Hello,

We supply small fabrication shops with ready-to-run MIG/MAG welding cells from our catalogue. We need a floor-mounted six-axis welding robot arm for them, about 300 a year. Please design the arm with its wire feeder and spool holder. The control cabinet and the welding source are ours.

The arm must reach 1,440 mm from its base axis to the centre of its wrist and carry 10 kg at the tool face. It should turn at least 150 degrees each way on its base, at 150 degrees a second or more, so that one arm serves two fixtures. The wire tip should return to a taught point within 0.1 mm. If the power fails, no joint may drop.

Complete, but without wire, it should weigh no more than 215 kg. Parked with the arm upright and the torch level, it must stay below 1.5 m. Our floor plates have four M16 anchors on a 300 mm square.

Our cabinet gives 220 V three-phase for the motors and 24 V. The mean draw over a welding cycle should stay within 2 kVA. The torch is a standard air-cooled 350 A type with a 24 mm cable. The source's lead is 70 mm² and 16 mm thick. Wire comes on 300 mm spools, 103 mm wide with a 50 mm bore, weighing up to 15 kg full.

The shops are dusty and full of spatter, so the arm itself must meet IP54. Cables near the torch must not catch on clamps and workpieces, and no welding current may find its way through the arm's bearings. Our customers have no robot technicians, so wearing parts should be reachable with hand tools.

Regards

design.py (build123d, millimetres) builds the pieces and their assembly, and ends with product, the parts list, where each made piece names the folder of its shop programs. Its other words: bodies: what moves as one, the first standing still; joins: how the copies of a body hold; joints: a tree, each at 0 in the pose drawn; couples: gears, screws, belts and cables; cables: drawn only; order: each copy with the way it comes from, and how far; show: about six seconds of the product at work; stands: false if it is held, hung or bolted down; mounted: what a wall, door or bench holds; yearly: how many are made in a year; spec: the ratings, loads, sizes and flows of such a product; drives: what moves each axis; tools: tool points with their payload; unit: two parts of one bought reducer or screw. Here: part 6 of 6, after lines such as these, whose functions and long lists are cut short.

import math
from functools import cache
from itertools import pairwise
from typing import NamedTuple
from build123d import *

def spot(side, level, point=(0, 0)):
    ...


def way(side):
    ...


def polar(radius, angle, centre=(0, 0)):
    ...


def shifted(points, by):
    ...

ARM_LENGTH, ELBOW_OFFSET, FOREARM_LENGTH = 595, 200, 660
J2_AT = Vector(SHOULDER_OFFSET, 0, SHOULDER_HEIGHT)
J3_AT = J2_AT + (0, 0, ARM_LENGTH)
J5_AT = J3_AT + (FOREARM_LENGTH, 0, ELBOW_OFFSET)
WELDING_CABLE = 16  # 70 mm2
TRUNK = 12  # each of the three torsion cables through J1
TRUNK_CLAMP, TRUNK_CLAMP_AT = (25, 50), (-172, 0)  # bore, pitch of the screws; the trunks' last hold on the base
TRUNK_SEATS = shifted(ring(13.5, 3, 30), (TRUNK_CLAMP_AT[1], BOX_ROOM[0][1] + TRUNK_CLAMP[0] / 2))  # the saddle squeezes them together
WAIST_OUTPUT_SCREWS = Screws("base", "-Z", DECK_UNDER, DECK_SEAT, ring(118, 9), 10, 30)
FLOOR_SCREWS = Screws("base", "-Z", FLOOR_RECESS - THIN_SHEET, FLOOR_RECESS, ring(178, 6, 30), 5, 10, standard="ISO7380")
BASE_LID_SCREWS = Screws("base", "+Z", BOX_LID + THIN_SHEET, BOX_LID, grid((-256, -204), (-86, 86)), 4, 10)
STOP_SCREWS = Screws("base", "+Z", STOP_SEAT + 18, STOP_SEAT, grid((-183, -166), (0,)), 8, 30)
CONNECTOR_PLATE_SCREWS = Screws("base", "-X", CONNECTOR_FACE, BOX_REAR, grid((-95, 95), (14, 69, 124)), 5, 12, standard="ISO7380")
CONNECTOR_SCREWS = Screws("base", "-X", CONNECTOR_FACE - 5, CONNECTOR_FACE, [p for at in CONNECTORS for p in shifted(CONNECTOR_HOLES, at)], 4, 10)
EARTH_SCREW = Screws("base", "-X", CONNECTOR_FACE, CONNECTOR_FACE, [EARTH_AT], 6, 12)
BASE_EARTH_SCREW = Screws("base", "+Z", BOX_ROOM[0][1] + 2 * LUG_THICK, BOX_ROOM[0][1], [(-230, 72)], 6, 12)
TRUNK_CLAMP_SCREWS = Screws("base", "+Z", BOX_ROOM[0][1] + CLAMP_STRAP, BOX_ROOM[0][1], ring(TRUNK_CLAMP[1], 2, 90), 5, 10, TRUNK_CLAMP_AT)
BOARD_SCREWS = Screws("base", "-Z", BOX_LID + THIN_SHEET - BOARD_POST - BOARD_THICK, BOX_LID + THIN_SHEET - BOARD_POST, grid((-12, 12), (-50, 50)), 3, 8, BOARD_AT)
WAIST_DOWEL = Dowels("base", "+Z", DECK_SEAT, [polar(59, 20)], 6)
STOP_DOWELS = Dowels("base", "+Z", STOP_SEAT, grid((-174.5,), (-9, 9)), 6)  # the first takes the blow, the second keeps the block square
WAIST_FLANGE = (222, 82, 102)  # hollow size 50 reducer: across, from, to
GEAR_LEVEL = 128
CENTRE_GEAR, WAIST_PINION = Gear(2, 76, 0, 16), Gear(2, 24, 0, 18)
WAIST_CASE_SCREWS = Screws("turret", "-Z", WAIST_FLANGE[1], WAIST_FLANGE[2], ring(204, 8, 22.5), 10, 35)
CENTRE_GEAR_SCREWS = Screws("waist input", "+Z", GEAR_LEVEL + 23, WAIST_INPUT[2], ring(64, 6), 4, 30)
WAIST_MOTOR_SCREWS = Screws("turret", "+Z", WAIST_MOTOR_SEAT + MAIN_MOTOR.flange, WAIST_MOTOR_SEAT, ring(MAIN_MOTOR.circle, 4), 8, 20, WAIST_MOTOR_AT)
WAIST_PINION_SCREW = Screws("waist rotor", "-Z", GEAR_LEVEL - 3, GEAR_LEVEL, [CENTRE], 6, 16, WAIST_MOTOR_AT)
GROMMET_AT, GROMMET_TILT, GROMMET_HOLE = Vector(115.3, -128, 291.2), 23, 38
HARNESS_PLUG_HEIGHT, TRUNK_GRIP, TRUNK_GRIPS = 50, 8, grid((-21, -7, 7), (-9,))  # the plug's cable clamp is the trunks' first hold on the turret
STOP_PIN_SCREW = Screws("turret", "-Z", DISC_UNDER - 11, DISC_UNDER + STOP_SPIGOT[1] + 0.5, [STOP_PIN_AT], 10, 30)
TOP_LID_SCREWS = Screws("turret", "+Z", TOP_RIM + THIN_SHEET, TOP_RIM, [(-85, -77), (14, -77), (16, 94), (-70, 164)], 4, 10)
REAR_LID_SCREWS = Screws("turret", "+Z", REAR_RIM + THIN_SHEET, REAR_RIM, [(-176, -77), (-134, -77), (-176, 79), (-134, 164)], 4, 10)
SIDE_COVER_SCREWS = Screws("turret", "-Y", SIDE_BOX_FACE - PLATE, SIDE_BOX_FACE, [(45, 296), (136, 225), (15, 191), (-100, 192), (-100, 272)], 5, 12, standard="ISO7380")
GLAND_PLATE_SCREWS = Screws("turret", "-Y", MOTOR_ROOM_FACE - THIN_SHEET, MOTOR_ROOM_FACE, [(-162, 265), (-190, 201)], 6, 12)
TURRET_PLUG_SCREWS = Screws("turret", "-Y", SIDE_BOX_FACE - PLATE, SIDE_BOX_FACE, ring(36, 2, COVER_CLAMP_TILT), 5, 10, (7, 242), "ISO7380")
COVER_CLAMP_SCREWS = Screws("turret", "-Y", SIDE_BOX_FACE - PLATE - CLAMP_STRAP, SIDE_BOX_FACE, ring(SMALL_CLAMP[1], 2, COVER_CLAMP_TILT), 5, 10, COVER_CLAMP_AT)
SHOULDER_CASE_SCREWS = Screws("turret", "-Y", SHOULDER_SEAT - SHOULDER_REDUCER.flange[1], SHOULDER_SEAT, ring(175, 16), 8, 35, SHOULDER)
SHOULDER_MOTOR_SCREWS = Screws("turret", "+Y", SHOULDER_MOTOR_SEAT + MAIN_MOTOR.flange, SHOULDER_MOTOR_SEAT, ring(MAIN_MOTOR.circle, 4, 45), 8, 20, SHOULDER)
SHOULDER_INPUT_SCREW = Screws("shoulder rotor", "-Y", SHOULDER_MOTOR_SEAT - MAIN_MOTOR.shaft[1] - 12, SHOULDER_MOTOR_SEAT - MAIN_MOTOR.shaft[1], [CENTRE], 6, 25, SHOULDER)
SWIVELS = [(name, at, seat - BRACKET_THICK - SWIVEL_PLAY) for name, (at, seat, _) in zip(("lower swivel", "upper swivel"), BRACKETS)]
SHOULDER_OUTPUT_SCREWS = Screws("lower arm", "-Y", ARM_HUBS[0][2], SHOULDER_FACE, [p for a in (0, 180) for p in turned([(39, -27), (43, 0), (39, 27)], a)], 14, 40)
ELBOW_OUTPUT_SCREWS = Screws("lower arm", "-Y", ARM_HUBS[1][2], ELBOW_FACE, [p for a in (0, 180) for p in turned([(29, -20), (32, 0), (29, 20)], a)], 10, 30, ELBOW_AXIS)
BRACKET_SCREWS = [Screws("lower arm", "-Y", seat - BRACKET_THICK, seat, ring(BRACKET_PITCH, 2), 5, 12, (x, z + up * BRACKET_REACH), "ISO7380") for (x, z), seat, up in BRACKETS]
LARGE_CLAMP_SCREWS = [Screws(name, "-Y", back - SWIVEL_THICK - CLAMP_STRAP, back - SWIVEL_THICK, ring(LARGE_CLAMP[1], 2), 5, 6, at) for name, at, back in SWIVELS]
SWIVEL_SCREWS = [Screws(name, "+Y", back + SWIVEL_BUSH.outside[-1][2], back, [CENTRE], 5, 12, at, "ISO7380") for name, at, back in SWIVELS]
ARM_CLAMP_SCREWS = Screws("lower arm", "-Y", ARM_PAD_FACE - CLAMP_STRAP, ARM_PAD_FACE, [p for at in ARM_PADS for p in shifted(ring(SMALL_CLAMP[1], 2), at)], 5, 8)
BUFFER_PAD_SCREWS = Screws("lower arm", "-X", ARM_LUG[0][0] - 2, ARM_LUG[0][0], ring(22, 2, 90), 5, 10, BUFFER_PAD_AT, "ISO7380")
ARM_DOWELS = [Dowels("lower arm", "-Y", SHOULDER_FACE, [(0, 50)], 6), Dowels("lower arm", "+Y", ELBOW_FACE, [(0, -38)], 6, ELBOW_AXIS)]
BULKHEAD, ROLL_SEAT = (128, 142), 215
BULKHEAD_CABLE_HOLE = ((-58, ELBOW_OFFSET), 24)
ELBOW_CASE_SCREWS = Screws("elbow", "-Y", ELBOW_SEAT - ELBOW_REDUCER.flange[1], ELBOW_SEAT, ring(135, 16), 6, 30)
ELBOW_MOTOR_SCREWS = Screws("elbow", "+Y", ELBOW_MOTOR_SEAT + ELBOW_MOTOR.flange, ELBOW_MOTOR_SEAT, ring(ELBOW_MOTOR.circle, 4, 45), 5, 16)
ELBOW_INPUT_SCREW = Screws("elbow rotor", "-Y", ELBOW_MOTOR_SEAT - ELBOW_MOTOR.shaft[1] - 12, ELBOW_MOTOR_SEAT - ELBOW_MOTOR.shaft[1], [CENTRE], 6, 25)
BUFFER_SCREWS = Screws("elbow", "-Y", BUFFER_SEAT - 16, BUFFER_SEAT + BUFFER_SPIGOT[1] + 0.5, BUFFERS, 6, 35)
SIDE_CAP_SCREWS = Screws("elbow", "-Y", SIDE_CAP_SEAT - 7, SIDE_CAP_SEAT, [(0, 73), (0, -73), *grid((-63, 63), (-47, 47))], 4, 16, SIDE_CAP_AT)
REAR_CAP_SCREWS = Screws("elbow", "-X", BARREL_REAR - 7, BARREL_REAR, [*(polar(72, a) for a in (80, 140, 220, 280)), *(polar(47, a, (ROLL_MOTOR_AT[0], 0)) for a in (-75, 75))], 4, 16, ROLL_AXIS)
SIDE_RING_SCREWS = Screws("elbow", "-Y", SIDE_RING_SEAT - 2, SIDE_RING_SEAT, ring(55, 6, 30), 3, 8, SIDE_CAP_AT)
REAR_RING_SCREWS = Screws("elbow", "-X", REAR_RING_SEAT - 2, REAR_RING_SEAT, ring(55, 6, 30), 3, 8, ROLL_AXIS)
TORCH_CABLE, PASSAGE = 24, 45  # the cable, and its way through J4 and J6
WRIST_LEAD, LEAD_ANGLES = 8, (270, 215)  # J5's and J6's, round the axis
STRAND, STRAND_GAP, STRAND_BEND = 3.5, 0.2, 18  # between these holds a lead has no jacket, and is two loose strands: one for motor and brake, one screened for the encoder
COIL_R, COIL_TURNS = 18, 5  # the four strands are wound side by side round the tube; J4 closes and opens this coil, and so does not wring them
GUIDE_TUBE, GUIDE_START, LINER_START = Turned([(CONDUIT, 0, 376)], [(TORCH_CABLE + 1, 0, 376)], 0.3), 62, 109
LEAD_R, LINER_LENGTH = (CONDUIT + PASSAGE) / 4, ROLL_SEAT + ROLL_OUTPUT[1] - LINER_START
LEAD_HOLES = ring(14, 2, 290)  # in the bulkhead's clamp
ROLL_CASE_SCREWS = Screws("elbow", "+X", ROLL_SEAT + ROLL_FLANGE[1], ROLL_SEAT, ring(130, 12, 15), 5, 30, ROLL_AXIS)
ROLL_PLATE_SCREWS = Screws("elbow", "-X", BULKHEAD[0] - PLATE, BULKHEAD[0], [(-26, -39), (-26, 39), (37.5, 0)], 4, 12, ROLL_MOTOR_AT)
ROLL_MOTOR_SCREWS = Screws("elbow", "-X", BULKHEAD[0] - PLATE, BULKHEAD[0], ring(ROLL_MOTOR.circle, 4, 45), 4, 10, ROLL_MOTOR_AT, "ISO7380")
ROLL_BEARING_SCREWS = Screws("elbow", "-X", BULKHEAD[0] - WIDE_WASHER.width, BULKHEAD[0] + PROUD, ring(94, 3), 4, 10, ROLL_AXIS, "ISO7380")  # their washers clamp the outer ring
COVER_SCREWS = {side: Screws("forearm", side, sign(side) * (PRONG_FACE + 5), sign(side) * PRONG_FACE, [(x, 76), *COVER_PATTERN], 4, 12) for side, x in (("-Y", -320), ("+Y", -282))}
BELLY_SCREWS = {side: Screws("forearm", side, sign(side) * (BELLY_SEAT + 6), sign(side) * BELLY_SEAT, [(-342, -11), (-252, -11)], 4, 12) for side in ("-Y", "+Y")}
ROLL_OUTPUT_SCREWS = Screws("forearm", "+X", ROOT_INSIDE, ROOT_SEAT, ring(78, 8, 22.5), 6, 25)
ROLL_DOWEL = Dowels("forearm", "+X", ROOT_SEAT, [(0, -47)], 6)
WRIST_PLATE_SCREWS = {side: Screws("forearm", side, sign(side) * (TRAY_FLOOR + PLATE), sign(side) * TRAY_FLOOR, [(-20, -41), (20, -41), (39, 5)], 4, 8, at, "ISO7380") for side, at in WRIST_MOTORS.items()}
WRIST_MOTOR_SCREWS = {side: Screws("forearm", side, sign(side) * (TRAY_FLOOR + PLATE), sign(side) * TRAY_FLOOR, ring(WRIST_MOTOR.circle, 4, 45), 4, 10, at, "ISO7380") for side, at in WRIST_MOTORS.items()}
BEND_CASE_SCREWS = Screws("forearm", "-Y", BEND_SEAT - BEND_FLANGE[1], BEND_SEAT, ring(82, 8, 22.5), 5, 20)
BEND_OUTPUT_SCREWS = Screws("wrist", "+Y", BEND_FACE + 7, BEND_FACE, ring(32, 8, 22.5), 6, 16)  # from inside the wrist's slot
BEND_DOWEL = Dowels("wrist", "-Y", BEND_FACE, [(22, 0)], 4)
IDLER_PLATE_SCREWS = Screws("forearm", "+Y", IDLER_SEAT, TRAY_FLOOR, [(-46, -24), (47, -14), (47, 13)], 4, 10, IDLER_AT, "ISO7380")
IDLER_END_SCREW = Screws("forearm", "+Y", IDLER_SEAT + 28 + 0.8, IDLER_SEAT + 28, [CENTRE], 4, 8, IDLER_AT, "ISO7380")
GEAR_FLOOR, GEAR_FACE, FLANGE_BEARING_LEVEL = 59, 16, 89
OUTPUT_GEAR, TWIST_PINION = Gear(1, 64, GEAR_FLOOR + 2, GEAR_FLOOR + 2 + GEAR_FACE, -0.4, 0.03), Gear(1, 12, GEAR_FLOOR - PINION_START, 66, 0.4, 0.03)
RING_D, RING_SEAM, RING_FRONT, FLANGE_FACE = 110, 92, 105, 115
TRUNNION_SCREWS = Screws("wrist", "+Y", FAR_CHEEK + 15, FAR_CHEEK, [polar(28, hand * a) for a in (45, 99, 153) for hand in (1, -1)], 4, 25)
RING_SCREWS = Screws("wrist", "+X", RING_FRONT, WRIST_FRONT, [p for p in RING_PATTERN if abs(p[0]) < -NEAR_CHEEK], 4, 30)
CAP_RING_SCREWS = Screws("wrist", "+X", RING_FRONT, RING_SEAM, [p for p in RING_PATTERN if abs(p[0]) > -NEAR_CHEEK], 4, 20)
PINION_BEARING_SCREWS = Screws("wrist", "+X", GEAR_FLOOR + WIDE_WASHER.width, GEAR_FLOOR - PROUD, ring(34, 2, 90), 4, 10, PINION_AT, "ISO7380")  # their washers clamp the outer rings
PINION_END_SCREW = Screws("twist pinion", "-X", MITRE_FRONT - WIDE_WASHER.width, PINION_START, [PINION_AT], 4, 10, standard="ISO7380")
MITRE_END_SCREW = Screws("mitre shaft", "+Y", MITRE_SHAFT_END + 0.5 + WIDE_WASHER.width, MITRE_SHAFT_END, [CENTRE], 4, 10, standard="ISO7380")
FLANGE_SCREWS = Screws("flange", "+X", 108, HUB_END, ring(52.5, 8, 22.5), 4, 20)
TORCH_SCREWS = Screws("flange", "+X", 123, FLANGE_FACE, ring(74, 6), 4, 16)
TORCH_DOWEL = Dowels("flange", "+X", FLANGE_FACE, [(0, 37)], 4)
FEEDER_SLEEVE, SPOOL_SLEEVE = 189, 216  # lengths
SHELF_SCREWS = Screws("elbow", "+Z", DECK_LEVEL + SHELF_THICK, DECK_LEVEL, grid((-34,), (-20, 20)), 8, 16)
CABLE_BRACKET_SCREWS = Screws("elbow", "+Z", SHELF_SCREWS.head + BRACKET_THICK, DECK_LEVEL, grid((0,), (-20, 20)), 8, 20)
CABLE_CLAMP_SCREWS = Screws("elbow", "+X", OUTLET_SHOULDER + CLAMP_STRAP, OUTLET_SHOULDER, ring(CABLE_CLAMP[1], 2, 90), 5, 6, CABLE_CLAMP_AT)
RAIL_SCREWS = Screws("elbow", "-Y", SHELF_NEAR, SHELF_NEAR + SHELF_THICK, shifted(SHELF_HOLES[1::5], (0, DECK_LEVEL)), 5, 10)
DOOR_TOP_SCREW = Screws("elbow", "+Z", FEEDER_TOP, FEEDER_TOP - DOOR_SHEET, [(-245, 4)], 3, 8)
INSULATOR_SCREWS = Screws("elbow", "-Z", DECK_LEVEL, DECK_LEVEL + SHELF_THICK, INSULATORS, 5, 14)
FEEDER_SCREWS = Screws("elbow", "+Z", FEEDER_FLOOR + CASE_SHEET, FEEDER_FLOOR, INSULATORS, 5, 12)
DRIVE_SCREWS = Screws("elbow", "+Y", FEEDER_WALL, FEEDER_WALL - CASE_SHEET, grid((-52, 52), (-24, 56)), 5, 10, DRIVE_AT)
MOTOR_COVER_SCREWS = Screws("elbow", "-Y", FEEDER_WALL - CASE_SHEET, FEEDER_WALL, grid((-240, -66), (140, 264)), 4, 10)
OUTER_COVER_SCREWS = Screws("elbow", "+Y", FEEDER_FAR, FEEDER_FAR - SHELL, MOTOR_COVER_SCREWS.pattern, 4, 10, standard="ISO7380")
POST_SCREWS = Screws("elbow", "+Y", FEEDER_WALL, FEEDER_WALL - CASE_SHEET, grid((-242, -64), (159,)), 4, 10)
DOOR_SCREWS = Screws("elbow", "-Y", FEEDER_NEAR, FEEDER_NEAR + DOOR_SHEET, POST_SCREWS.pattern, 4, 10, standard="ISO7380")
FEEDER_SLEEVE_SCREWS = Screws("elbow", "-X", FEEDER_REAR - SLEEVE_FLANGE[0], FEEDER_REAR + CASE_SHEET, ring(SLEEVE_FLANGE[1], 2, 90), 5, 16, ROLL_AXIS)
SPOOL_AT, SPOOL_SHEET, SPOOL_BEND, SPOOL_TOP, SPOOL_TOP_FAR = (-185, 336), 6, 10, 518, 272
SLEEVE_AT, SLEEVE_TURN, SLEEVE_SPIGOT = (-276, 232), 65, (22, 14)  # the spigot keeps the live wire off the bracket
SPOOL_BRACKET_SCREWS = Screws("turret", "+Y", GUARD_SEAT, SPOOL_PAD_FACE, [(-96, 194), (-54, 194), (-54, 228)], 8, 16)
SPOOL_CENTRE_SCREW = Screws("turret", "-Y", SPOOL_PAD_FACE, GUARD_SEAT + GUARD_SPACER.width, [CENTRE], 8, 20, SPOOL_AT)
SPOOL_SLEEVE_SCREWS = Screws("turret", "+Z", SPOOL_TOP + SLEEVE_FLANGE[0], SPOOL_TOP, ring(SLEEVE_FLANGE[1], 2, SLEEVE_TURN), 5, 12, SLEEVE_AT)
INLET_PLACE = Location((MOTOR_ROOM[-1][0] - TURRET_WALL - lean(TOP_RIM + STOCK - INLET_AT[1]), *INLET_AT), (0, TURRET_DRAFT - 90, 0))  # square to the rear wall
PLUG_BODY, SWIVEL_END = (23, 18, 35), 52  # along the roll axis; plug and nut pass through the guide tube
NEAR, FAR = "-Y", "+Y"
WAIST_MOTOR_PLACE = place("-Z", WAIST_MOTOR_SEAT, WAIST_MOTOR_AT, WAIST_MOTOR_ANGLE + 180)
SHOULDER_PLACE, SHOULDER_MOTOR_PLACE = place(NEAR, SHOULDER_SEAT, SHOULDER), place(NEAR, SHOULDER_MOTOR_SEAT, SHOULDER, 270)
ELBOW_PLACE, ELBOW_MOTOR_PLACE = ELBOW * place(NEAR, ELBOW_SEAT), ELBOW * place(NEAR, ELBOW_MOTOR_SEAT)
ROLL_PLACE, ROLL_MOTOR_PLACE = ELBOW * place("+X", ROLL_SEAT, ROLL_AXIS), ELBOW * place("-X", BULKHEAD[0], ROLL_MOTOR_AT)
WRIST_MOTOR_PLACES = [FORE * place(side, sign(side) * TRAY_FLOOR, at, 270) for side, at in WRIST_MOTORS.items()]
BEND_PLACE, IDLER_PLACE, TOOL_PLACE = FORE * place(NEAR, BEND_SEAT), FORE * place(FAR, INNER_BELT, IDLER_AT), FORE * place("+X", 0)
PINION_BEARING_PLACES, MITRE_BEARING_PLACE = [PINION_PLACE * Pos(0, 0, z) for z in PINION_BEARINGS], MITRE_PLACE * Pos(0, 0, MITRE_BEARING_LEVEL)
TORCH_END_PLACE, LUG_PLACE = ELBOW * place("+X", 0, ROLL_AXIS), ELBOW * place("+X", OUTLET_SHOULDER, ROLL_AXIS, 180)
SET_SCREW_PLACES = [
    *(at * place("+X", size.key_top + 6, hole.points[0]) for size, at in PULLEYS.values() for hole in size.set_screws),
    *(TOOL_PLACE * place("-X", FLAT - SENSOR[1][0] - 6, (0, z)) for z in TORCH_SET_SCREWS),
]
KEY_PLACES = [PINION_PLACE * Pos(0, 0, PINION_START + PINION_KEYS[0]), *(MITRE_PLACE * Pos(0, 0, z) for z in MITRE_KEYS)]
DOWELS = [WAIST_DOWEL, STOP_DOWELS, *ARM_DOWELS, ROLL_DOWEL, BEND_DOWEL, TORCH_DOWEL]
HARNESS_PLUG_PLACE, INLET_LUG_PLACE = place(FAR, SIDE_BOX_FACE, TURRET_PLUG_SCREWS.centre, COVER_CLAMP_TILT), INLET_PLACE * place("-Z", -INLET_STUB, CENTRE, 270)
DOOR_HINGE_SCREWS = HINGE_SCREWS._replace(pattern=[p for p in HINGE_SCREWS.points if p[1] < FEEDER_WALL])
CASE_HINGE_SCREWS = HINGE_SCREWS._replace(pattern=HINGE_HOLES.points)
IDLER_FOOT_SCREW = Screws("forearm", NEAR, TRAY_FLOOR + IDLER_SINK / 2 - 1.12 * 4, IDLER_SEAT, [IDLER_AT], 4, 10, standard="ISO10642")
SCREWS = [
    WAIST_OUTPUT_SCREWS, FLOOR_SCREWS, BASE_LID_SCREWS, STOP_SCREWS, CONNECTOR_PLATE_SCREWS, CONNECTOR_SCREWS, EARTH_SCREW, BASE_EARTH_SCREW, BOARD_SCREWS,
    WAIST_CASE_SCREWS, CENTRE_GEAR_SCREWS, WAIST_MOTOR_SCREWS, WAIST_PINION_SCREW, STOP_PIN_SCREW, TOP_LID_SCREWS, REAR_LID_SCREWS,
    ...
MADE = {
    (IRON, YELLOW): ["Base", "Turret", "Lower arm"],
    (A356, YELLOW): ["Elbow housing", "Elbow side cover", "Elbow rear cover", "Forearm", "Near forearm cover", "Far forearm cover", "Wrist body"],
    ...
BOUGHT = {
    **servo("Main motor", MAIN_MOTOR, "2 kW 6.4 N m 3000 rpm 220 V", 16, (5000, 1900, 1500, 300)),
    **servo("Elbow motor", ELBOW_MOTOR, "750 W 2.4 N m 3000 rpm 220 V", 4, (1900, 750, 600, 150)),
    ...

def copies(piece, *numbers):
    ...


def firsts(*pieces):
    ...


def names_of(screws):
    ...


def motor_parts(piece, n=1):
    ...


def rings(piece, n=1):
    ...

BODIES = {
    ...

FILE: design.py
    "flange": [
        *firsts("Tool flange", "Output gear", "Gear lip seal", "Flange bearing inner ring", "Torch mount"), "Small diamond pin-2",
        *firsts("Collision sensor", "Neck nut", "Torch neck", "Gas nozzle", "Contact tip"), *copies("Set screw M4x6, lock patch", 5, 6),
    ],
}
PRESSED = [
    *((name, "Base lid-1") for name in copies("Standoff", 1, 2, 3, 4)),
    *((name, "Belly cover-1") for name in copies("Insert M4", 1, 2, 3, 4)),  # the knurled inserts are set in hot
    *((name, "Feeder motor cover-1") for name in copies("Insert M3", 1, 2, 3, 4)),
    ("Gear bearing inner ring-1", "Centre gear-1"), ("Waist lip seal-1", "Turret-1"),
    ("Conduit grommet-1", "Turret-1"), ("Lead grommet-1", "Elbow housing-1"), ("Lead clamp-1", "Elbow housing-1"),
    ("Shoulder lead grommet-1", "Turret-1"), ("Socket window plug-1", "Elbow housing-1"), ("Guide tube wiper-1", "Belly cover-1"),
    *((name, "Feeder frame-1") for name in ("Outlet grommet-1", *copies("Blanking plug", 1, 2))),
    ("Outlet boot-1", "Torch outlet-1"),
    *((name, "Twist pinion-1") for name in copies("Pinion bearing inner ring", 1, 2)),
    *((name, "Base-1") for name in copies("Dowel", 1, 2)),  # m6 in H7
    *zip(copies("Large diamond pin", 1, 2, 3, 4), firsts("Base", "Shoulder reducer output", "Lower arm", "Roll reducer output")),
    *zip(copies("Small diamond pin", 1, 2), firsts("Wrist body", "Tool flange")),
    ("Thin bearing inner ring-1", "Hollow shaft-1"), ("Thin bearing inner ring-2", "Trunnion-1"),
    ("Roll liner-1", "Forearm-1"), ("Lead collar-1", "Guide tube-1"), ("Sealing bush-2", "Guide tube-1"), ("Sealing bush-2", "Gland ring-2"), ("Gear lip seal-1", "Output gear-1"),
    *((f"Small bearing inner ring-{n}", f"{piece}-1") for n, piece in enumerate(["Mitre shaft", "Idler axle", "Idler axle"], 1)),  # only push fits
]
# Retaining compound holds the small bearings without closing their play, and seals the chamber's cap and the seal's sleeve.
BONDED = [
    *((f"Small bearing outer ring-{n}", f"{piece}-1") for n, piece in enumerate(["Chamber cap", "Idler pulley", "Idler pulley"], 1)),
    ("Mitre bearing outer ring-1", "Trunnion-1"), ("Belly seal-1", "Belly cover-1"), ("Lug sleeve-1", "Welding lug-1"), ("Lug sleeve-2", "Inlet lug-1"),
    *((name, "Wrist body-1") for name in (*firsts("Chamber cap", "Seal sleeve"), *copies("Pinion bearing outer ring", 1, 2))),
]


def joint(name, on, moves, at, side, travel=None, **more):
    return {"name": name, "type": "hinge", "on": on, "moves": moves, "at": list(at), "axis": list(way(side)), **({"range": travel} if travel else {}), **more}


def follower(body, on, at, side):
    """A shaft of a drive train, on a hinge of the same name."""
    return joint(body, on, body, at.position, side)


def toward(side):
    return way(side) if isinstance(side, str) else Vector(side)


def put(names, side, travel):
    return {"put": [names] if isinstance(names, str) else names, "from": list(toward(side)), "travel": travel}


def fasten(*sets):
    return [put(names_of(s), s.side, s.length + 2) for s in sets]


def mount(names, travel, screws):
    """Puts pieces on from the side of their screws, then the screws."""
    return [put(names, screws.side, travel), *fasten(screws)]


def group(name, first, *steps):
    return {"group": name, "steps": [{"put": [first] if isinstance(first, str) else first}, *steps]}


def pin(dowels):
    before = sum(len(s.pattern) for s in DOWELS[: DOWELS.index(dowels)] if s.piece == dowels.piece)
    return put(copies(dowels.piece, *range(before + 1, before + len(dowels.pattern) + 1)), dowels.side, dowels.d + 2)


def set_screw(name, at):
    return put(name, at.z_axis.direction, 16)


def key_in(n):
    return put(f"Key-{n}", KEY_PLACES[n - 1].x_axis.direction, 5)


def stretched(name):
    # O-rings are stretched open over their seats; belts are slipped on from the side and tensioned in the plates' slots
    return {"put": [name], "in_place": "opened"}


def belt_motor(name, piece, n, plate, pulley, screws, set_screw_number):
    """A motor with its slotted plate and its pulley."""
    return group(name, motor_parts(piece, n), *mount(plate, 40, screws), put(pulley, screws.side, 35), set_screw(f"Set screw M4x6, lock patch-{set_screw_number}", SET_SCREW_PLACES[set_screw_number - 1]))


def conduit_holder(n):
    """A bracket with its swivel, and the saddle on it."""
    name = SWIVELS[n][0]
    bracket, swivel, bush, saddle = (f"{piece}-{n + 1}" for piece in ("Conduit bracket", "Swivel plate", "Swivel bush", "Large saddle clamp"))
    return [group(name, bracket, put(swivel, NEAR, 10), *mount(bush, 10, SWIVEL_SCREWS[n])), *mount(f"@{name}", 50, BRACKET_SCREWS[n]), *mount(saddle, 40, LARGE_CLAMP_SCREWS[n])]


def cycloid_parts(joint_name):
    return [f"{joint_name} reducer {part}-1" for part in ("case", "output", "input")]


ORDER = [
    {"put": ["Base-1"]},
    put("Drain plug-1", "+X", 19), put("Grease plug-5", FAR, 14), put("Port O-ring-3", "+Z", 5), pin(WAIST_DOWEL), pin(STOP_DOWELS),
    put("Earth lock washer-2", "+Z", 5), *mount("Earth lug-2", 5, BASE_EARTH_SCREW),
    *mount("Waist stop-1", 20, STOP_SCREWS),
    group("battery", "Base lid-1", put(copies("Standoff", 1, 2, 3, 4), "+Z", 12), *mount("Battery board-1", 10, BOARD_SCREWS)),
    *mount("@battery", 40, BASE_LID_SCREWS),
    put("Cable tube-1", "+Z", 110), stretched("Tube O-ring-1"),
    group("centre gear", "Centre gear-1", put(rings("Gear bearing"), "+Z", 12)),
    group("waist reducer", cycloid_parts("Waist"), *mount("@centre gear", 10, CENTRE_GEAR_SCREWS), stretched("Waist O-ring-1")),
    group("turret", "Turret-1", put("Waist lip seal-1", "-Z", 70), *mount("@waist reducer", 60, WAIST_CASE_SCREWS), *mount("Stop pin-1", 20, STOP_PIN_SCREW)),
    put("@turret", "+Z", 125),
    *fasten(WAIST_OUTPUT_SCREWS),
    group("waist motor", motor_parts("Main motor", 1), put("Main motor O-ring-1", "-Z", 45), put("Waist pinion-1", "-Z", 40), *mount("End washer-1", 5, WAIST_PINION_SCREW)),
    *mount("@waist motor", 190, WAIST_MOTOR_SCREWS),
    group("shoulder reducer", cycloid_parts("Shoulder"), stretched("Shoulder O-ring-1")),
    *mount("@shoulder reducer", 60, SHOULDER_CASE_SCREWS),
    group("shoulder motor", motor_parts("Main motor", 2), put("Main motor O-ring-2", NEAR, 45)),
    *mount("@shoulder motor", 100, SHOULDER_MOTOR_SCREWS),
    *fasten(SHOULDER_INPUT_SCREW),
    put(copies("Grease plug", 1, 2), "+Z", 14), put("Grease plug-3", FAR, 14),
    put("Conduit grommet-1", Vector(0, 0, 1).rotate(Axis.Y, GROMMET_TILT), 12), put("Shoulder lead grommet-1", FAR, 20), pin(ARM_DOWELS[0]),
    group("lower arm", "Lower arm-1", put([*copies("Hub O-ring", 1, 2), *copies("Port O-ring", 1, 2)], FAR, 20), pin(ARM_DOWELS[1])),
    *mount("@lower arm", 20, SHOULDER_OUTPUT_SCREWS),
    *mount("Shoulder buffer-1", 10, BUFFER_PAD_SCREWS),
    group("elbow reducer", cycloid_parts("Elbow"), stretched("Elbow O-ring-1")),
    group("elbow motor", motor_parts("Elbow motor"), put("Elbow motor O-ring-1", NEAR, 45)),
    group("hollow shaft", "Hollow shaft-1", put(rings("Thin bearing", 1), "+X", 72)),
    belt_motor("roll motor", "Roll motor", 1, "Roll motor plate-1", "Roll motor pulley-1", ROLL_MOTOR_SCREWS, 1),
    group(
        "elbow", "Elbow housing-1",
        *mount("@elbow reducer", 60, ELBOW_CASE_SCREWS), *mount("@elbow motor", 100, ELBOW_MOTOR_SCREWS), *fasten(ELBOW_INPUT_SCREW), put("Grease plug-4", FAR, 14),
        *mount(copies("Elbow buffer", 1, 2), 30, BUFFER_SCREWS), put("Lead grommet-1", FAR, 12), put("Lead clamp-1", "-X", 50),
        *mount(firsts("Roll reducer case", "Roll reducer output", "Roll wave generator"), 85, ROLL_CASE_SCREWS),
        put("@hollow shaft", "-X", 110), *mount(copies("Wide washer", 1, 2, 3), 45, ROLL_BEARING_SCREWS),
        *mount("@roll motor", 155, ROLL_PLATE_SCREWS), stretched("Roll belt-1"), put("Socket window plug-1", FAR, 12),
    ),
    put("@elbow", FAR, 40),
    *fasten(ELBOW_OUTPUT_SCREWS),
    put(copies("Fill plug", 1, 2), NEAR, 14),
    pin(ROLL_DOWEL),
    group("forearm", "Forearm-1", put("Roll liner-1", "-X", 10)),
    *mount("@forearm", 155, ROLL_OUTPUT_SCREWS),
    group("wrist", "Wrist body-1", put("Seal sleeve-1", "+X", 35), pin(BEND_DOWEL), put("Grease plug-7", "-Z", 14)),
    put("@wrist", "+X", 110),
    *mount(firsts("Bend reducer case", "Bend reducer output", "Bend wave generator"), 50, BEND_CASE_SCREWS),
    *fasten(BEND_OUTPUT_SCREWS),
    put("Chamber cap-1", FAR, 65),
    {"put": ["Mitre gear-1"], "path": [[-3, 0, 0], [0, 60, 0]]},
    group(
        "pinion", "Twist pinion-1",
        put(rings("Pinion bearing", 2), "-X", 50), put(firsts("Long spacer", "Bearing sleeve"), "-X", 45), put(rings("Pinion bearing", 1), "-X", 25), put("Mitre shim-1", "-X", 20), key_in(1),
    ),
    put("@pinion", "+X", 75),
    *mount(copies("Wide washer", 4, 5), 30, PINION_BEARING_SCREWS),
    {"put": ["Wide washer-6"], "path": [[-8, 0, 0], [0, 50, 0]]},
    {"put": names_of(PINION_END_SCREW), "path": [[-14, 0, 0], [0, 50, 0]]},
    put("Grease plug-6", "-X", 14),
    group("output gear", "Output gear-1", put("Gear lip seal-1", "-X", 6)),
    group(
        "flange", "Seat ring-1",
        put(rings("Flange bearing"), "+X", 10), *mount("Cap ring-1", 15, CAP_RING_SCREWS), put("@output gear", "-X", 25),
        *mount("Tool flange-1", 10, FLANGE_SCREWS), pin(TORCH_DOWEL),
    ),
    *mount("@flange", 30, RING_SCREWS),
    group("mitre", "Mitre shaft-1", put(rings("Small bearing", 1), NEAR, 10), key_in(2), put("Mitre gear-2", FAR, 45), put("Mitre shim-2", FAR, 30)),
    group("trunnion", "Trunnion-1", put(rings("Thin bearing", 2), NEAR, 20), put(rings("Mitre bearing"), NEAR, 25), put("@mitre", NEAR, 45)),
    *mount("@trunnion", 65, TRUNNION_SCREWS),
    key_in(3), put("Twist pulley-1", FAR, 25), *mount("Wide washer-7", 5, MITRE_END_SCREW),
    put("Bend pulley-1", NEAR, 25), set_screw("Set screw M4x6, lock patch-3", SET_SCREW_PLACES[2]),
    belt_motor("bend motor", "Wrist motor", 1, "Wrist motor plate-1", "Bend motor pulley-1", WRIST_MOTOR_SCREWS[NEAR], 2),
    *mount("@bend motor", 125, WRIST_PLATE_SCREWS[NEAR]),
    belt_motor("twist motor", "Wrist motor", 2, "Wrist motor plate-2", "Twist motor pulley-1", WRIST_MOTOR_SCREWS[FAR], 4),
    *mount("@twist motor", 125, WRIST_PLATE_SCREWS[FAR]),
    group("idler pulley", "Idler pulley-1", put(rings("Small bearing", 2), NEAR, 10), put(rings("Small bearing", 3), FAR, 10)),
    group("idler", "Idler plate-1", put("Idler axle-1", FAR, 5), *fasten(IDLER_FOOT_SCREW), put("@idler pulley", FAR, 30), *mount("Idler washer-1", 5, IDLER_END_SCREW)),
    *mount("@idler", 30, IDLER_PLATE_SCREWS),
    group("belly", "Belly cover-1", put(copies("Insert M4", 1, 2), NEAR, 10), put(copies("Insert M4", 3, 4), FAR, 10), put("Guide tube wiper-1", "+X", 10), {"put": ["Belly seal-1"], "in_place": "wound"}),
    put("@belly", "-Z", 150),
    *fasten(*BELLY_SCREWS.values()),
    *map(stretched, firsts("Bend belt", "First twist belt", "Second twist belt")),
    *mount("Near forearm cover-1", 20, COVER_SCREWS[NEAR]),
    *mount("Far forearm cover-1", 20, COVER_SCREWS[FAR]),
    group("guide", "Guide tube-1", put("Lead collar-1", "-X", 50)),
    put("@guide", "-X", 360),
    group("rear cover", "Elbow rear cover-1", put("Gas coupling-2", "-X", 12), put("Gas coupling nut-2", "+X", 10)),
    *mount("@rear cover", 35, REAR_CAP_SCREWS),
    group("rear ring", "Gland ring-2", put("Sealing bush-2", "+X", 16)),
    *mount("@rear ring", 20, REAR_RING_SCREWS),
    put("Round plug-1", "-X", 14),
    *mount("Elbow side cover-1", 20, SIDE_CAP_SCREWS),
    group("side ring", "Gland ring-1", put("Sealing bush-1", FAR, 16)),
    *mount("@side ring", 10, SIDE_RING_SCREWS),
    *(step for n in (0, 1) for step in conduit_holder(n)),
    *mount(copies("Small saddle clamp", 2, 3), 20, ARM_CLAMP_SCREWS),
    group("side cover", "Turret side cover-1", *mount("Small saddle clamp-1", 10, COVER_CLAMP_SCREWS), put(copies("Nut M5", 3, 4), FAR, 8), put("Harness plug-1", FAR, 10), *fasten(TURRET_PLUG_SCREWS)),
    *mount("@side cover", 55, SIDE_COVER_SCREWS),
    group("gland plate", "Gland plate-1", put("Cable gland-1", NEAR, 12), put("Gland nut-1", FAR, 10)),
    *mount("@gland plate", 15, GLAND_PLATE_SCREWS),
    put("Welding plug-1", INLET_PLACE.z_axis.direction, 35),
    group("inlet lug", "Inlet lug-1", put("Lug sleeve-2", NEAR, 20)),
    *(put(name, INLET_LUG_PLACE.z_axis.direction, 16) for name in ("@inlet lug", "Inlet lock washer-1", "Inlet nut-1")),
    *mount("Turret lid-1", 35, TOP_LID_SCREWS), *fasten(REAR_LID_SCREWS),
    *({"put": names, "path": [[0, 0, 16], [-130, 0, 0]]} for names in (["Trunk clamp-1"], names_of(TRUNK_CLAMP_SCREWS))),

    group(
        "connectors", "Connector plate-1",
        *mount(firsts("Power connector", "Encoder connector"), 20, CONNECTOR_SCREWS), put("Gas coupling-1", "-X", 28), put("Gas coupling nut-1", "+X", 25),
        *fasten(EARTH_SCREW), *(put(name, "+X", 15) for name in firsts("Earth lock washer", "Earth lug", "Earth nut")),
    ),
    *mount("@connectors", 20, CONNECTOR_PLATE_SCREWS),
    *mount("Floor plate-1", 10, FLOOR_SCREWS),
    group("motor cover", "Feeder motor cover-1", put(copies("Insert M3", 1, 2, 3, 4), "+Z", 8)),
    group("door", "Feeder door-1", *mount(copies("Door hinge", 1, 2), 5, DOOR_HINGE_SCREWS), *fasten(DOOR_TOP_SCREW), put(copies("Nut M3", 1, 2, 3, 4, 5), "-Z", 8)),
    group("lug", "Welding lug-1", put("Lug sleeve-1", NEAR, 20)),
    group("shelf", "Feeder shelf-1", *fasten(RAIL_SCREWS), put(copies("Nut M5", 5, 6), FAR, 8), put(copies("Insulator", 1, 2, 3, 4), "+Z", 30), *fasten(INSULATOR_SCREWS)),
    group(
        "feeder", "@shelf",
        *mount("Feeder frame-1", 10, FEEDER_SCREWS),
        *mount("Feeder liner sleeve-1", 10, FEEDER_SLEEVE_SCREWS), put(copies("Nut M5", 1, 2), "+X", 11),
        put(["Wire drive-1", *copies("Feed roll", 1, 2, 3, 4)], NEAR, 160), *fasten(DRIVE_SCREWS), put("Outlet grommet-1", "+X", 10), put("Torch outlet-1", "+X", 65),
        put(firsts("Feeder plug", "Feeder plug boot"), "+X", 12), put([*firsts("Feeder gland", "Sensor plug"), *copies("Gas coupling", 3, 4), *copies("Blanking plug", 1, 2)], "+X", 12),
        put([*copies("Plug nut", 1, 2), *copies("Gas coupling nut", 3, 4), "Sensor plug nut-1"], "-X", 10),
        put("@lug", "+X", 26), put("Lug lock washer-1", "+X", 22), put("Lug nut-1", "+X", 22),
        put(copies("Door post", 1, 2), NEAR, 90), *fasten(POST_SCREWS),
        put(copies("Cover post", 1, 2, 3, 4), FAR, 75), *fasten(MOTOR_COVER_SCREWS), *mount("@motor cover", 80, OUTER_COVER_SCREWS),
        *mount("@door", 110, DOOR_SCREWS), *fasten(CASE_HINGE_SCREWS),
    ),
    put("@feeder", "-X", 120),
    *fasten(SHELF_SCREWS),
    group("cable bracket", "Cable bracket-1", *mount("Cable clamp-1", 10, CABLE_CLAMP_SCREWS)),
    {"put": ["@cable bracket"], "path": [[15, 0, 0], [0, -130, 0]]}, *fasten(CABLE_BRACKET_SCREWS),
    put(firsts("Torch plug", "Torch plug nut", "Torch plug swivel"), "+X", 12),
    stretched("Outlet boot-1"),
    *mount("Torch mount-1", 10, TORCH_SCREWS),
    put(firsts("Collision sensor", "Neck nut", "Torch neck", "Gas nozzle", "Contact tip"), "+X", 40),
    put(copies("Set screw M4x6, lock patch", 5, 6), NEAR, 10),
    *mount("Spool bracket-1", 20, SPOOL_BRACKET_SCREWS),
    put("Spool guard-1", FAR, 110),
    put(copies("Guard spacer", 1, 2, 3, 4), FAR, 110),
    put(firsts("Spool spindle", "Spool hub"), FAR, 110),
    put(copies("Stud washer", 1, 2, 3), NEAR, 16), put(copies("Stud nut", 1, 2, 3), NEAR, 15), *fasten(SPOOL_CENTRE_SCREW),
    *mount("Spool liner sleeve-1", 18, SPOOL_SLEEVE_SCREWS),
]


def cable(d, finish, *runs):
    """A cable through runs of points, each run on one body; a point may carry its direction."""
    stops = [(body, Vector(*p[:3]), p[3:]) for body, *points in runs for p in points]
    through = []
    for k, (body, here, own) in enumerate(stops):
        legs = [(b[1] - a[1]).normalized() for a, b in pairwise(stops[max(k - 1, 0) : k + 2])]
        heading = toward(*own) if own else sum(legs, Vector())
        through.append([body, list(here), [round(c, 3) for c in heading.normalized()]])
    return {"d": d, "finish": finish, "through": through}


def from_collar(at, heading):
    """A cable's point that is measured from the roll axis at the collar's front face."""
    return (*(round(c, 1) for c in J3_AT + (LINER_START - 1, 0, ELBOW_OFFSET) + at), tuple(heading))


def wrist_lead(hole, angle):
    """From the bulkhead's clamp a wrist lead turns back into the collar's notch."""
    start, notch = Vector(0, *shifted([hole], (BULKHEAD_CABLE_HOLE[0][0], 0))[0]), Vector(0, *polar(LEAD_R, angle))
    over, along, bend = (notch - start).normalized(), way("+X"), 3 * WRIST_LEAD
    points = [(start + along * (x - LINER_START + 1), -along) for x in (BULKHEAD[0] + 8, BULKHEAD[0])]
    for end, side, angles in ((start, 1, (0, 25, 50, 75)), (notch, -1, (105, 130, 155, 180))):
        points += [(end + over * (side * bend - u) - along * v, over * v - along * u) for u, v in (polar(bend, a) for a in angles)]
    return [from_collar(*point) for point in points]


def in_web(angle):
    """Where a wrist lead's jacket begins again, in the notch of the liner's web."""
    return from_collar(Vector(LINER_LENGTH, *polar(LEAD_R, angle)), way("+X"))


def strand(rank):
    """From the collar a strand runs straight past those ahead of it, bends into the coil, and leaves it the same way for the web. It is laid out flat, then rolled round the tube."""
    step, last = STRAND + STRAND_GAP, 2 * len(LEAD_ANGLES) - 1
    angle = LEAD_ANGLES[rank // 2] + (-1) ** rank * math.degrees(step / 2 / COIL_R)
    run, girth, count = LINER_LENGTH - last * step, math.tau * COIL_R * COIL_TURNS, 8 * COIL_TURNS
    slant = math.degrees(math.atan2(girth - 2 * STRAND_BEND, run) + math.asin(2 * STRAND_BEND / math.hypot(girth - 2 * STRAND_BEND, run)))
    entry = [(*polar(STRAND_BEND, slant * k / 3 - 90, (0, STRAND_BEND)), slant * k / 3) for k in range(4)]  # along, round, heading
    x, u, _ = entry[-1]
    coil = [(x + (run - 2 * x) * k / count, u + (girth - 2 * u) * k / count, slant) for k in range(1, count)]
    flat = [(x + rank * step, u, heading) for x, u, heading in entry + coil + [(run - x, girth - u, heading) for x, u, heading in entry[::-1]]]
    flat = [(0, 0, 0)] * (rank > 0) + flat + [(LINER_LENGTH, girth, 0)] * (rank < last)
    points = []
    for x, u, heading in flat:
        (ahead, aside), bearing = polar(1, heading), angle + math.degrees(u / COIL_R)
        points.append(from_collar(Vector(x, *polar(COIL_R, bearing)), Vector(ahead, *polar(aside, bearing + 90))))
    return ("elbow", *points[: len(points) // 2]), ("forearm", *points[len(points) // 2 :])


def trunk(seat, grip, tail, riser, loop):
    """From its connector a trunk runs to the base's saddle; from there it lies loose, up J1's tube and round a loop in the motor room, as far as the harness plug's clamp."""
    saddle = (TRUNK_CLAMP_AT[0], *(round(c, 1) for c in TRUNK_SEATS[seat]), "+X")
    clamp = [(*(round(c, 1) for c in (HARNESS_PLUG_PLACE * Pos(*TRUNK_GRIPS[grip], HARNESS_PLUG_HEIGHT + z)).position), NEAR) for z in (TRUNK_GRIP, 0)]
    return ("base", *tail, saddle, *riser), ("turret", *loop, *clamp)


RUBBER = "black rubber"
product = {
    "name": "Six-axis arc welding robot arm",
    "yearly": 300,
    "pieces": {**{name: {"folder": name.lower().replace(" ", "_").replace("-", "_"), "material": material, "finish": finish} for (material, finish), names in MADE.items() for name in names}, **BOUGHT},
    "bodies": {body: names + [name for s in SCREWS if s.link == body for name in names_of(s)] for body, names in BODIES.items()},
    "joins": [[*pair, "press"] for pair in PRESSED] + [[*pair, "glue"] for pair in BONDED],
    "joints": [
        joint("J1", "base", "turret", (0, 0, WAIST_FLANGE[2]), "+Z", [-170, 170]),
        joint("J2", "turret", "lower arm", J2_AT, FAR, [-90, 155]),
        joint("J3", "lower arm", "elbow", J3_AT, FAR, [-150, 85]),
        joint("J4", "elbow", "forearm", ROLL_PLACE.position, "+X", [-190, 190]),
        joint("J5", "forearm", "wrist", J5_AT, FAR, [-105, 130]),
        joint("J6", "wrist", "flange", J5_AT + (FLANGE_BEARING_LEVEL, 0, 0), "+X", [-360, 360]),
        follower("waist input", "turret", Pos(0, 0, GEAR_LEVEL), "+Z"),
        follower("waist rotor", "turret", WAIST_MOTOR_PLACE, "+Z"),
        follower("shoulder rotor", "turret", SHOULDER_MOTOR_PLACE, FAR),
        follower("elbow rotor", "elbow", ELBOW_MOTOR_PLACE, FAR),
        follower("roll input", "elbow", ROLL_PLACE, "+X"),
        follower("roll rotor", "elbow", ROLL_MOTOR_PLACE, "+X"),
        follower("bend input", "forearm", BEND_PLACE, FAR),
        follower("bend rotor", "forearm", WRIST_MOTOR_PLACES[0], FAR),
        follower("twist pinion", "wrist", PINION_BEARING_PLACES[0], "+X"),
        follower("mitre shaft", "wrist", MITRE_BEARING_PLACE, FAR),
        follower("idler", "forearm", IDLER_PLACE, FAR),
        follower("twist rotor", "forearm", WRIST_MOTOR_PLACES[1], FAR),
        joint("spool", "turret", "spool", spot(FAR, SPOOL_CENTRE_SCREW.seat, SPOOL_AT), FAR, holds_by=["Spool hub-1", "Spool spindle-1"]),
        joint("torch swivel", "elbow", "torch swivel", (TORCH_END_PLACE * Pos(0, 0, PLUG_BODY[2])).position, "+X", holds_by="load"),
        *(joint(name, "lower arm", name, J2_AT + spot(FAR, back, at), FAR, holds_by="load") for name, at, back in SWIVELS),
    ],
    "couples": [
        {"follows": "waist input", "drive": "J1", "ratio": -32.54, "between": ["Waist reducer input-1", "Waist reducer output-1"], "unit": True},
        {"follows": "waist rotor", "drive": "waist input", "ratio": -CENTRE_GEAR.teeth / WAIST_PINION.teeth, "between": ["Waist pinion-1", "Centre gear-1"]},
        {"follows": "shoulder rotor", "drive": "J2", "ratio": 105, "between": ["Shoulder reducer input-1", "Shoulder reducer output-1"], "unit": True},
        {"follows": "elbow rotor", "drive": "J3", "ratio": -105, "between": ["Elbow reducer input-1", "Elbow reducer output-1"], "unit": True},
        {"follows": "roll input", "drive": "J4", "ratio": -50, "between": ["Roll wave generator-1", "Roll reducer output-1"], "unit": True},
        {"follows": "roll rotor", "drive": "roll input", "between": ["Roll motor pulley-1", "Hollow shaft-1"], "belt": "Roll belt-1"},
        {"follows": "bend input", "drive": "J5", "ratio": -50, "between": ["Bend wave generator-1", "Bend reducer output-1"], "unit": True},
        {"follows": "bend rotor", "drive": "bend input", "between": ["Bend motor pulley-1", "Bend pulley-1"], "belt": "Bend belt-1"},
        {"follows": "twist pinion", "drive": "J6", "ratio": -OUTPUT_GEAR.teeth / TWIST_PINION.teeth, "between": ["Twist pinion-1", "Output gear-1"]},
        {"follows": "mitre shaft", "drive": "twist pinion", "ratio": -1, "between": ["Mitre gear-2", "Mitre gear-1"]},
        {"follows": "idler", "drive": "mitre shaft", "between": ["Idler pulley-1", "Twist pulley-1"], "belt": "Second twist belt-1"},
        {"follows": "twist rotor", "drive": "idler", "between": ["Twist motor pulley-1", "Idler pulley-1"], "belt": "First twist belt-1"},
    ],
    # Rated and peak are the reducers' for J1 to J3, and the lesser of motor and gearing at the wrist; J6's are what its last pinion and its bearings bear.
    "drives": [
        {"joint": "J1", "by": ["Main motor stator-1", "Main motor rotor-1"], "rated": 490, "peak": 1225, "speed": 171, "brake": True},
        {"joint": "J2", "by": ["Main motor stator-2", "Main motor rotor-2"], "rated": 412, "peak": 1029, "speed": 171, "brake": True},
        {"joint": "J3", "by": ["Elbow motor stator-1", "Elbow motor rotor-1"], "rated": 167, "peak": 412, "speed": 171, "brake": True},
        {"joint": "J4", "by": ["Roll motor stator-1", "Roll motor rotor-1"], "rated": 54, "peak": 160, "speed": 294, "brake": True},
        {"joint": "J5", "by": ["Wrist motor stator-1", "Wrist motor rotor-1"], "rated": 33, "peak": 73, "speed": 206, "brake": True},
        {"joint": "J6", "by": ["Wrist motor stator-2", "Wrist motor rotor-2"], "rated": 15, "peak": 30, "speed": 505, "brake": True, "with": "J5"},
    ],
    "tools": [{"on": "Tool flange-1", "at": list(J5_AT + (FLANGE_FACE, 0, 0)), "payload_kg": 10}],
    # Supplies, all from the cabinet outside, which holds the breakers, the drivers, the stop buttons and the contactor that they open:
    #   motors: six servo drivers on 220 V, 2.0 kVA; 10 A each for J1 and J2, 4.5 A for J3, 2.8 A for J4, 1.6 A each for J5 and J6,
    #     and up to three times that while they speed up; power connector, the two power trunks and harness plug, J1 and J2 on their 40 A poles; the earth is bonded to the plate, the base and each motor
    #   brakes: 24 V, 3 A in all, one output for each brake, cut with the drives; power connector
    #   encoders: 5 V, 0.6 A, one serial pair for each; encoder connector. The battery board keeps their count at 3.6 V while the cabinet is off
    #   feeder's motor and valve: 24 V, 4 A, from the welding source; power connector, arm conduit, the elbow's round plug, the wire drive's terminals
    #   welding current: 350 A in 70 mm2, from the welding plug on the turret through the gland and the elbow's clamp to the lug on the torch outlet, and on through the torch's rotary plug and cable;
    #     the sense lead takes the arc's voltage from the lug to the feeder's plug. The welding source's own lead comes to the plug in a free loop outside J1
    #   gas: 20 l/min from the base's coupling, through the harness plug and the arm conduit to the feeder's valve, and from its outlet to the port of the torch's plug
    #   collision sensor: a 24 V contact in the stop circuit; torch cable, sensor plug, the wire drive's terminals, the elbow's round plug, encoder trunk
    # Each motor has one hybrid lead for its phases, earth, brake and encoder, which starts at the harness plug in the turret.
    # The three trunks and the gas hose are robot grades for 360 degrees of twist to the metre. They are laid untwisted at J1's zero, greased, and never tied or bundled
    #   between the base's saddle and the harness plug, so that J1's twist spreads over the tunnel, the tube and the loop
    "cables": [
        cable(TRUNK, RUBBER, *trunk(  # power trunk of J1 and J2
            0, 0, [(-259, -13, 100, "+X"), (-231, -10, 90), (-216, -3, 65, (1, 1, -5)), (-200, 4, 38)], [(-108, 13, 26), (-43, 16, 15), (-12, 13, 33), (0, 12, 66, "+Z")],
            [(0, 12, 223, "+Z"), (-17, 12, 268), (-54, 21, 291), (-99, 18, 287), (-128, 6, 252), (-118, -8, 208), (-75, -24, 187), (-27, -42, 198), (-3, -71, 214)],
        )),
        cable(TRUNK, RUBBER, *trunk(  # power trunk of J3 to J6, the brakes and the feeder
            1, 2, [(-259, -27, 100, "+X"), (-231, -24, 90), (-215, -16, 63, (1, 1, -5)), (-199, -9, 37)], [(-113, -22, 28), (-47, -19, 15), (-13, -13, 33), (0, -12, 67, "+Z")],
            [(0, -12, 228, "+Z"), (-20, -15, 276), (-65, -8, 294), (-104, -6, 284), (-124, -10, 254), (-118, -19, 218), (-88, -30, 197), (-40, -44, 206), (-10, -73, 237)],
        )),
        cable(TRUNK, RUBBER, *trunk(  # encoder trunk
            2, 1, [(-259, -25, 42, "+X")], [(-106, -6, 23), (-42, -1, 14), (-8, 0, 32), (5, 0, 66, "+Z")],
            [(5, 0, 227, "+Z"), (-13, -1, 271), (-58, 7, 294), (-95, 6, 284), (-115, 2, 251), (-106, -4, 214), (-71, -13, 193), (-22, -32, 204), (-1, -62, 224)],
        )),
        cable(  # gas supply: it passes beside the saddle, and follows the trunks
            6, RUBBER, ("base", (-266, 62, 72, "+X"), (-216, 44, 52), (-172, 26, 31), (-91, 20, 31), (-31, -1, 28), (-5, -3, 70, "+Z")),
            ("turret", (-5, -3, 222, "+Z"), (-13, -3, 254), (-39, -3, 278), (-79, -4, 283), (-113, -9, 255), (-101, -16, 209), (-55, -24, 202), (-22, -44, 226), (-11, -74, 253), (-10, -112, 263, NEAR)),
        ),
        cable(WELDING_CABLE, RUBBER, ("turret", (-181, -11, 231.5, NEAR), (-178, -74, 232, NEAR), (-178, -104, 232, NEAR))),  # welding cable, from the inlet's lug to the gland
        cable(4, "red rubber", ("base", (-230, -48, 128, "-Z"), (-232, -50, 75, "-Z"), (-259, -50, 48, "-X"))),  # battery lead
        cable(5, "green rubber", ("base", (-268, 42, 100, NEAR), (-252, 30, 100, "+X"), (-236, 14, 100, NEAR), (-259, -2, 100, "-X"))),  # earth of the connector plate
        cable(5, "green rubber", ("base", (-210, 72, 16, "+X"), (-188, 70, 38, "+Z"), (-210, 40, 80), (-259, 8, 92, "-X"))),  # earth of the base
        cable(10, RUBBER, ("turret", (6, -112, 268, FAR), (11, -29, 283), (-5, 12, 287), (-38, 38, 283))),  # J1 lead
        cable(10, RUBBER, ("turret", (15, -112, 232, "+X"), (50, -104, 238), (85, -56, 245, FAR), (85, -18, 245, FAR), (105, 45, 268), (142, 108, 315), (155, 130, 384, "+Z"))),  # J2 lead
        cable(28, RUBBER, ("turret", (29, -128, 233, "+X"), (115, -128, 291, (3, -1.3, 8)), (134, -145, 352)), ("lower arm", (141, -153.2, 444, "+Z"), (128, -148, 545, "+Z"), (94, -106, 712, "+Z"), (131, -143, 880, "+Z"), (145, -138.2, 1037, "+Z"), (147, -143, 1080)), ("elbow", (154, -155, 1116), (186, -184, 1160), (250, -196, 1194), (322, -118, 1214, FAR))),  # arm conduit: it slides in the two swivelling saddles, and its bow inside the arm is J2's slack
        cable(8, RUBBER, ("elbow", (325, -112, 1206, FAR), (324, -62, 1185), (305, -15, 1125), (263, 38, 1083, FAR), (263, 60, 1083, FAR), (243, 106, 1045), (194, 118, 1025, "-X"))),  # J3 lead
        cable(7, RUBBER, ("elbow", (329, -112, 1214, FAR), (328, -55, 1195), (322, 0, 1176, FAR), (310, 60, 1181), (307, 108, 1186, FAR), (313, 139, 1196), (328, 147, 1216), (352, 147, 1225, "+X"), (381, 145, 1225, "+X"))),  # J4 lead
        cable(WRIST_LEAD, RUBBER, ("elbow", (317, -112, 1208, FAR), (320, -85, 1210), (310, -63, 1216), *wrist_lead(LEAD_HOLES[0], LEAD_ANGLES[0]))),  # J5 lead, as far as the collar
        cable(WRIST_LEAD, RUBBER, ("elbow", (317, -112, 1219, FAR), (319, -81, 1225), (309, -66, 1229), *wrist_lead(LEAD_HOLES[1], LEAD_ANGLES[1]))),  # J6 lead, as far as the collar
        *(cable(STRAND, RUBBER, *strand(rank)) for rank in range(2 * len(LEAD_ANGLES))),  # their strands run on unbroken, coiled through J4
        cable(WRIST_LEAD, RUBBER, ("forearm", in_web(LEAD_ANGLES[0]), (430, 2, 1205), (490, 27, 1215), (525, 32, 1215), (543, 32, 1225), (549, 32, 1241, "+Z"))),  # J5 lead, from the web to its motor
        cable(WRIST_LEAD, RUBBER, ("forearm", in_web(LEAD_ANGLES[1]), (430, -17, 1213), (459, -26, 1212), (476, -31, 1223), (482, -32, 1241, "+Z"))),  # J6 lead, from the web to its motor
        cable(TORCH_CABLE, RUBBER, ("torch swivel", (207, 0, 1225, "+X")), ("elbow", (400, 0, 1225, "+X"), (594, 0, 1225, "+X")), ("forearm", (725, 0, 1260, "+X")), ("wrist", (870, 0, 1225, "+X")), ("flange", (955, 0, 1225, "+X"))),  # torch cable: wire, current, gas and the sensor's pair; it turns in the guide tube, and its arch in the fork is J5's slack
        cable(18, RUBBER, ("turret", (-178, -104, 232, NEAR), (-178, -116, 232, NEAR), (-118, -176, 230, "+X"), (-30, -176, 233), (35, -174, 252), (105, -180, 292), (124, -182, 360, "+Z")), ("lower arm", (126, -179, 620, "+Z"), (131, -179, 876, "+Z"), (134, -184, 1010)), ("elbow", (140, -186, 1137), (152, -178, 1196), (146, -132, 1223), (142.5, -76, 1225, FAR), (142.5, -46, 1225, FAR))),  # welding cable in its sleeve, through the clamp to the lug
        cable(9, RUBBER, ("elbow", (150, -50, 1229), (187, -80, 1237), (208, -76, 1255), (208, -57, 1272), (191, -42, 1279), (170, -38, 1279, "-X"))),  # sense lead
        cable(6, RUBBER, ("elbow", (94, -38, 1279, "-X"), (73, -17, 1256), (56, 12, 1246, FAR))),  # on to the wire drive's terminals
        cable(4, RUBBER, ("elbow", (181, 0, 1214, "-Z"), (172, 5, 1180), (140, 8, 1165, "-X"))),  # the collision sensor's pair, from the torch's plug
        cable(4, RUBBER, ("elbow", (94, 8, 1165, "-X"), (66, 18, 1172, "-X"))),  # on to the wire drive's terminals
        cable(6, RUBBER, ("elbow", (66, 18, 1256, "+X"), (94, 10, 1261, "+X"))),  # gas from the valve
        cable(6, RUBBER, ("elbow", (130, 10, 1261, "+X"), (155, 6, 1262), (171, 2, 1253), (177, 0, 1236, "-Z"))),  # on to the torch's plug
        cable(6, RUBBER, ("elbow", (323, -112, 1215, FAR), (323, -91, 1216), (311, -72, 1221), (291, -64.6, 1222.6, "-X"), (283, -64.6, 1222.6, "-X"), (263, -60, 1214), (249, -48, 1203), (237, -45, 1201, "-X"))),  # signal lead: the feeder's cores and the sensor's pair
        cable(12, RUBBER, ("elbow", (179, -45, 1201, "-X"), (124, -42, 1203, "-X"), (96, -42, 1203, "-X"), (56, 12, 1198, FAR))),  # on to the wire drive's terminals
        cable(6, RUBBER, ("elbow", (324, -112, 1222, FAR), (326, -80, 1226), (312, -57, 1227), (291, -51.4, 1227.4, "-X"), (276, -51.4, 1227.4, "-X"), (237, -45, 1237, "-X"))),  # gas hose in the elbow
        cable(6, RUBBER, ("elbow", (201, -45, 1237, "-X"), (168, -53, 1224), (156, -56, 1192, "-Z"), (130, -42, 1163, "-X"))),  # on to the feeder
        cable(6, RUBBER, ("elbow", (94, -42, 1163, "-X"), (56, 12, 1175, FAR))),  # on to the gas valve
        # The wire liner is 1,850 long for at most 1,580 between its sleeves
        cable(
            12, "#35d6c8 plastic",
            ("turret", (*SLEEVE_AT, SPOOL_TOP + SPOOL_SLEEVE, "+Z"), (-284, 246, 781), (-316, 297, 811), (-384, 390, 822), (-464, 491, 816), (-548, 592, 797), (-632, 672, 785), (-707, 713, 798), (-767, 724, 838)),
            ("lower arm", (-801, 711, 901)),
            ("elbow", (-802, 673, 967), (-768, 606, 1027), (-709, 513, 1079), (-645, 409, 1117), (-581, 293, 1145), (-515, 182, 1172), (-440, 84, 1202), (-365, 20, 1222), (-289, 0, 1225, "+X")),
        ),
    ],
    "order": ORDER,
    "show": [
        {"move": {"J1": -35, "J2": 20, "J3": 15, "J4": 25, "J5": 25, "J6": -40}, "seconds": 1.2},
        {"move": {"J1": -28, "J2": 36, "J3": 8, "J4": 20, "J5": 22, "J6": -20}, "seconds": 0.7},
        {"move": {"J1": 28, "J2": 36, "J3": 8, "J4": -20, "J5": 22, "J6": 20, "spool": 360}, "seconds": 2.4, "steady": True},
        {"move": {"J1": 35, "J2": 10, "J3": 0, "J4": -60, "J5": 50, "J6": 200}, "seconds": 0.9},
        {"move": {"J1": 0, "J2": 0, "J3": 0, "J4": 0, "J5": 0, "J6": 0}, "seconds": 1.0},
    ],
    "stands": False,
    "mounted": ["Base-1"],
    # For IP54, lids and covers are bedded in liquid gasket, which is not drawn
    "spec": {"grams": 191000, "watts": 2000, "ip": 54},
}
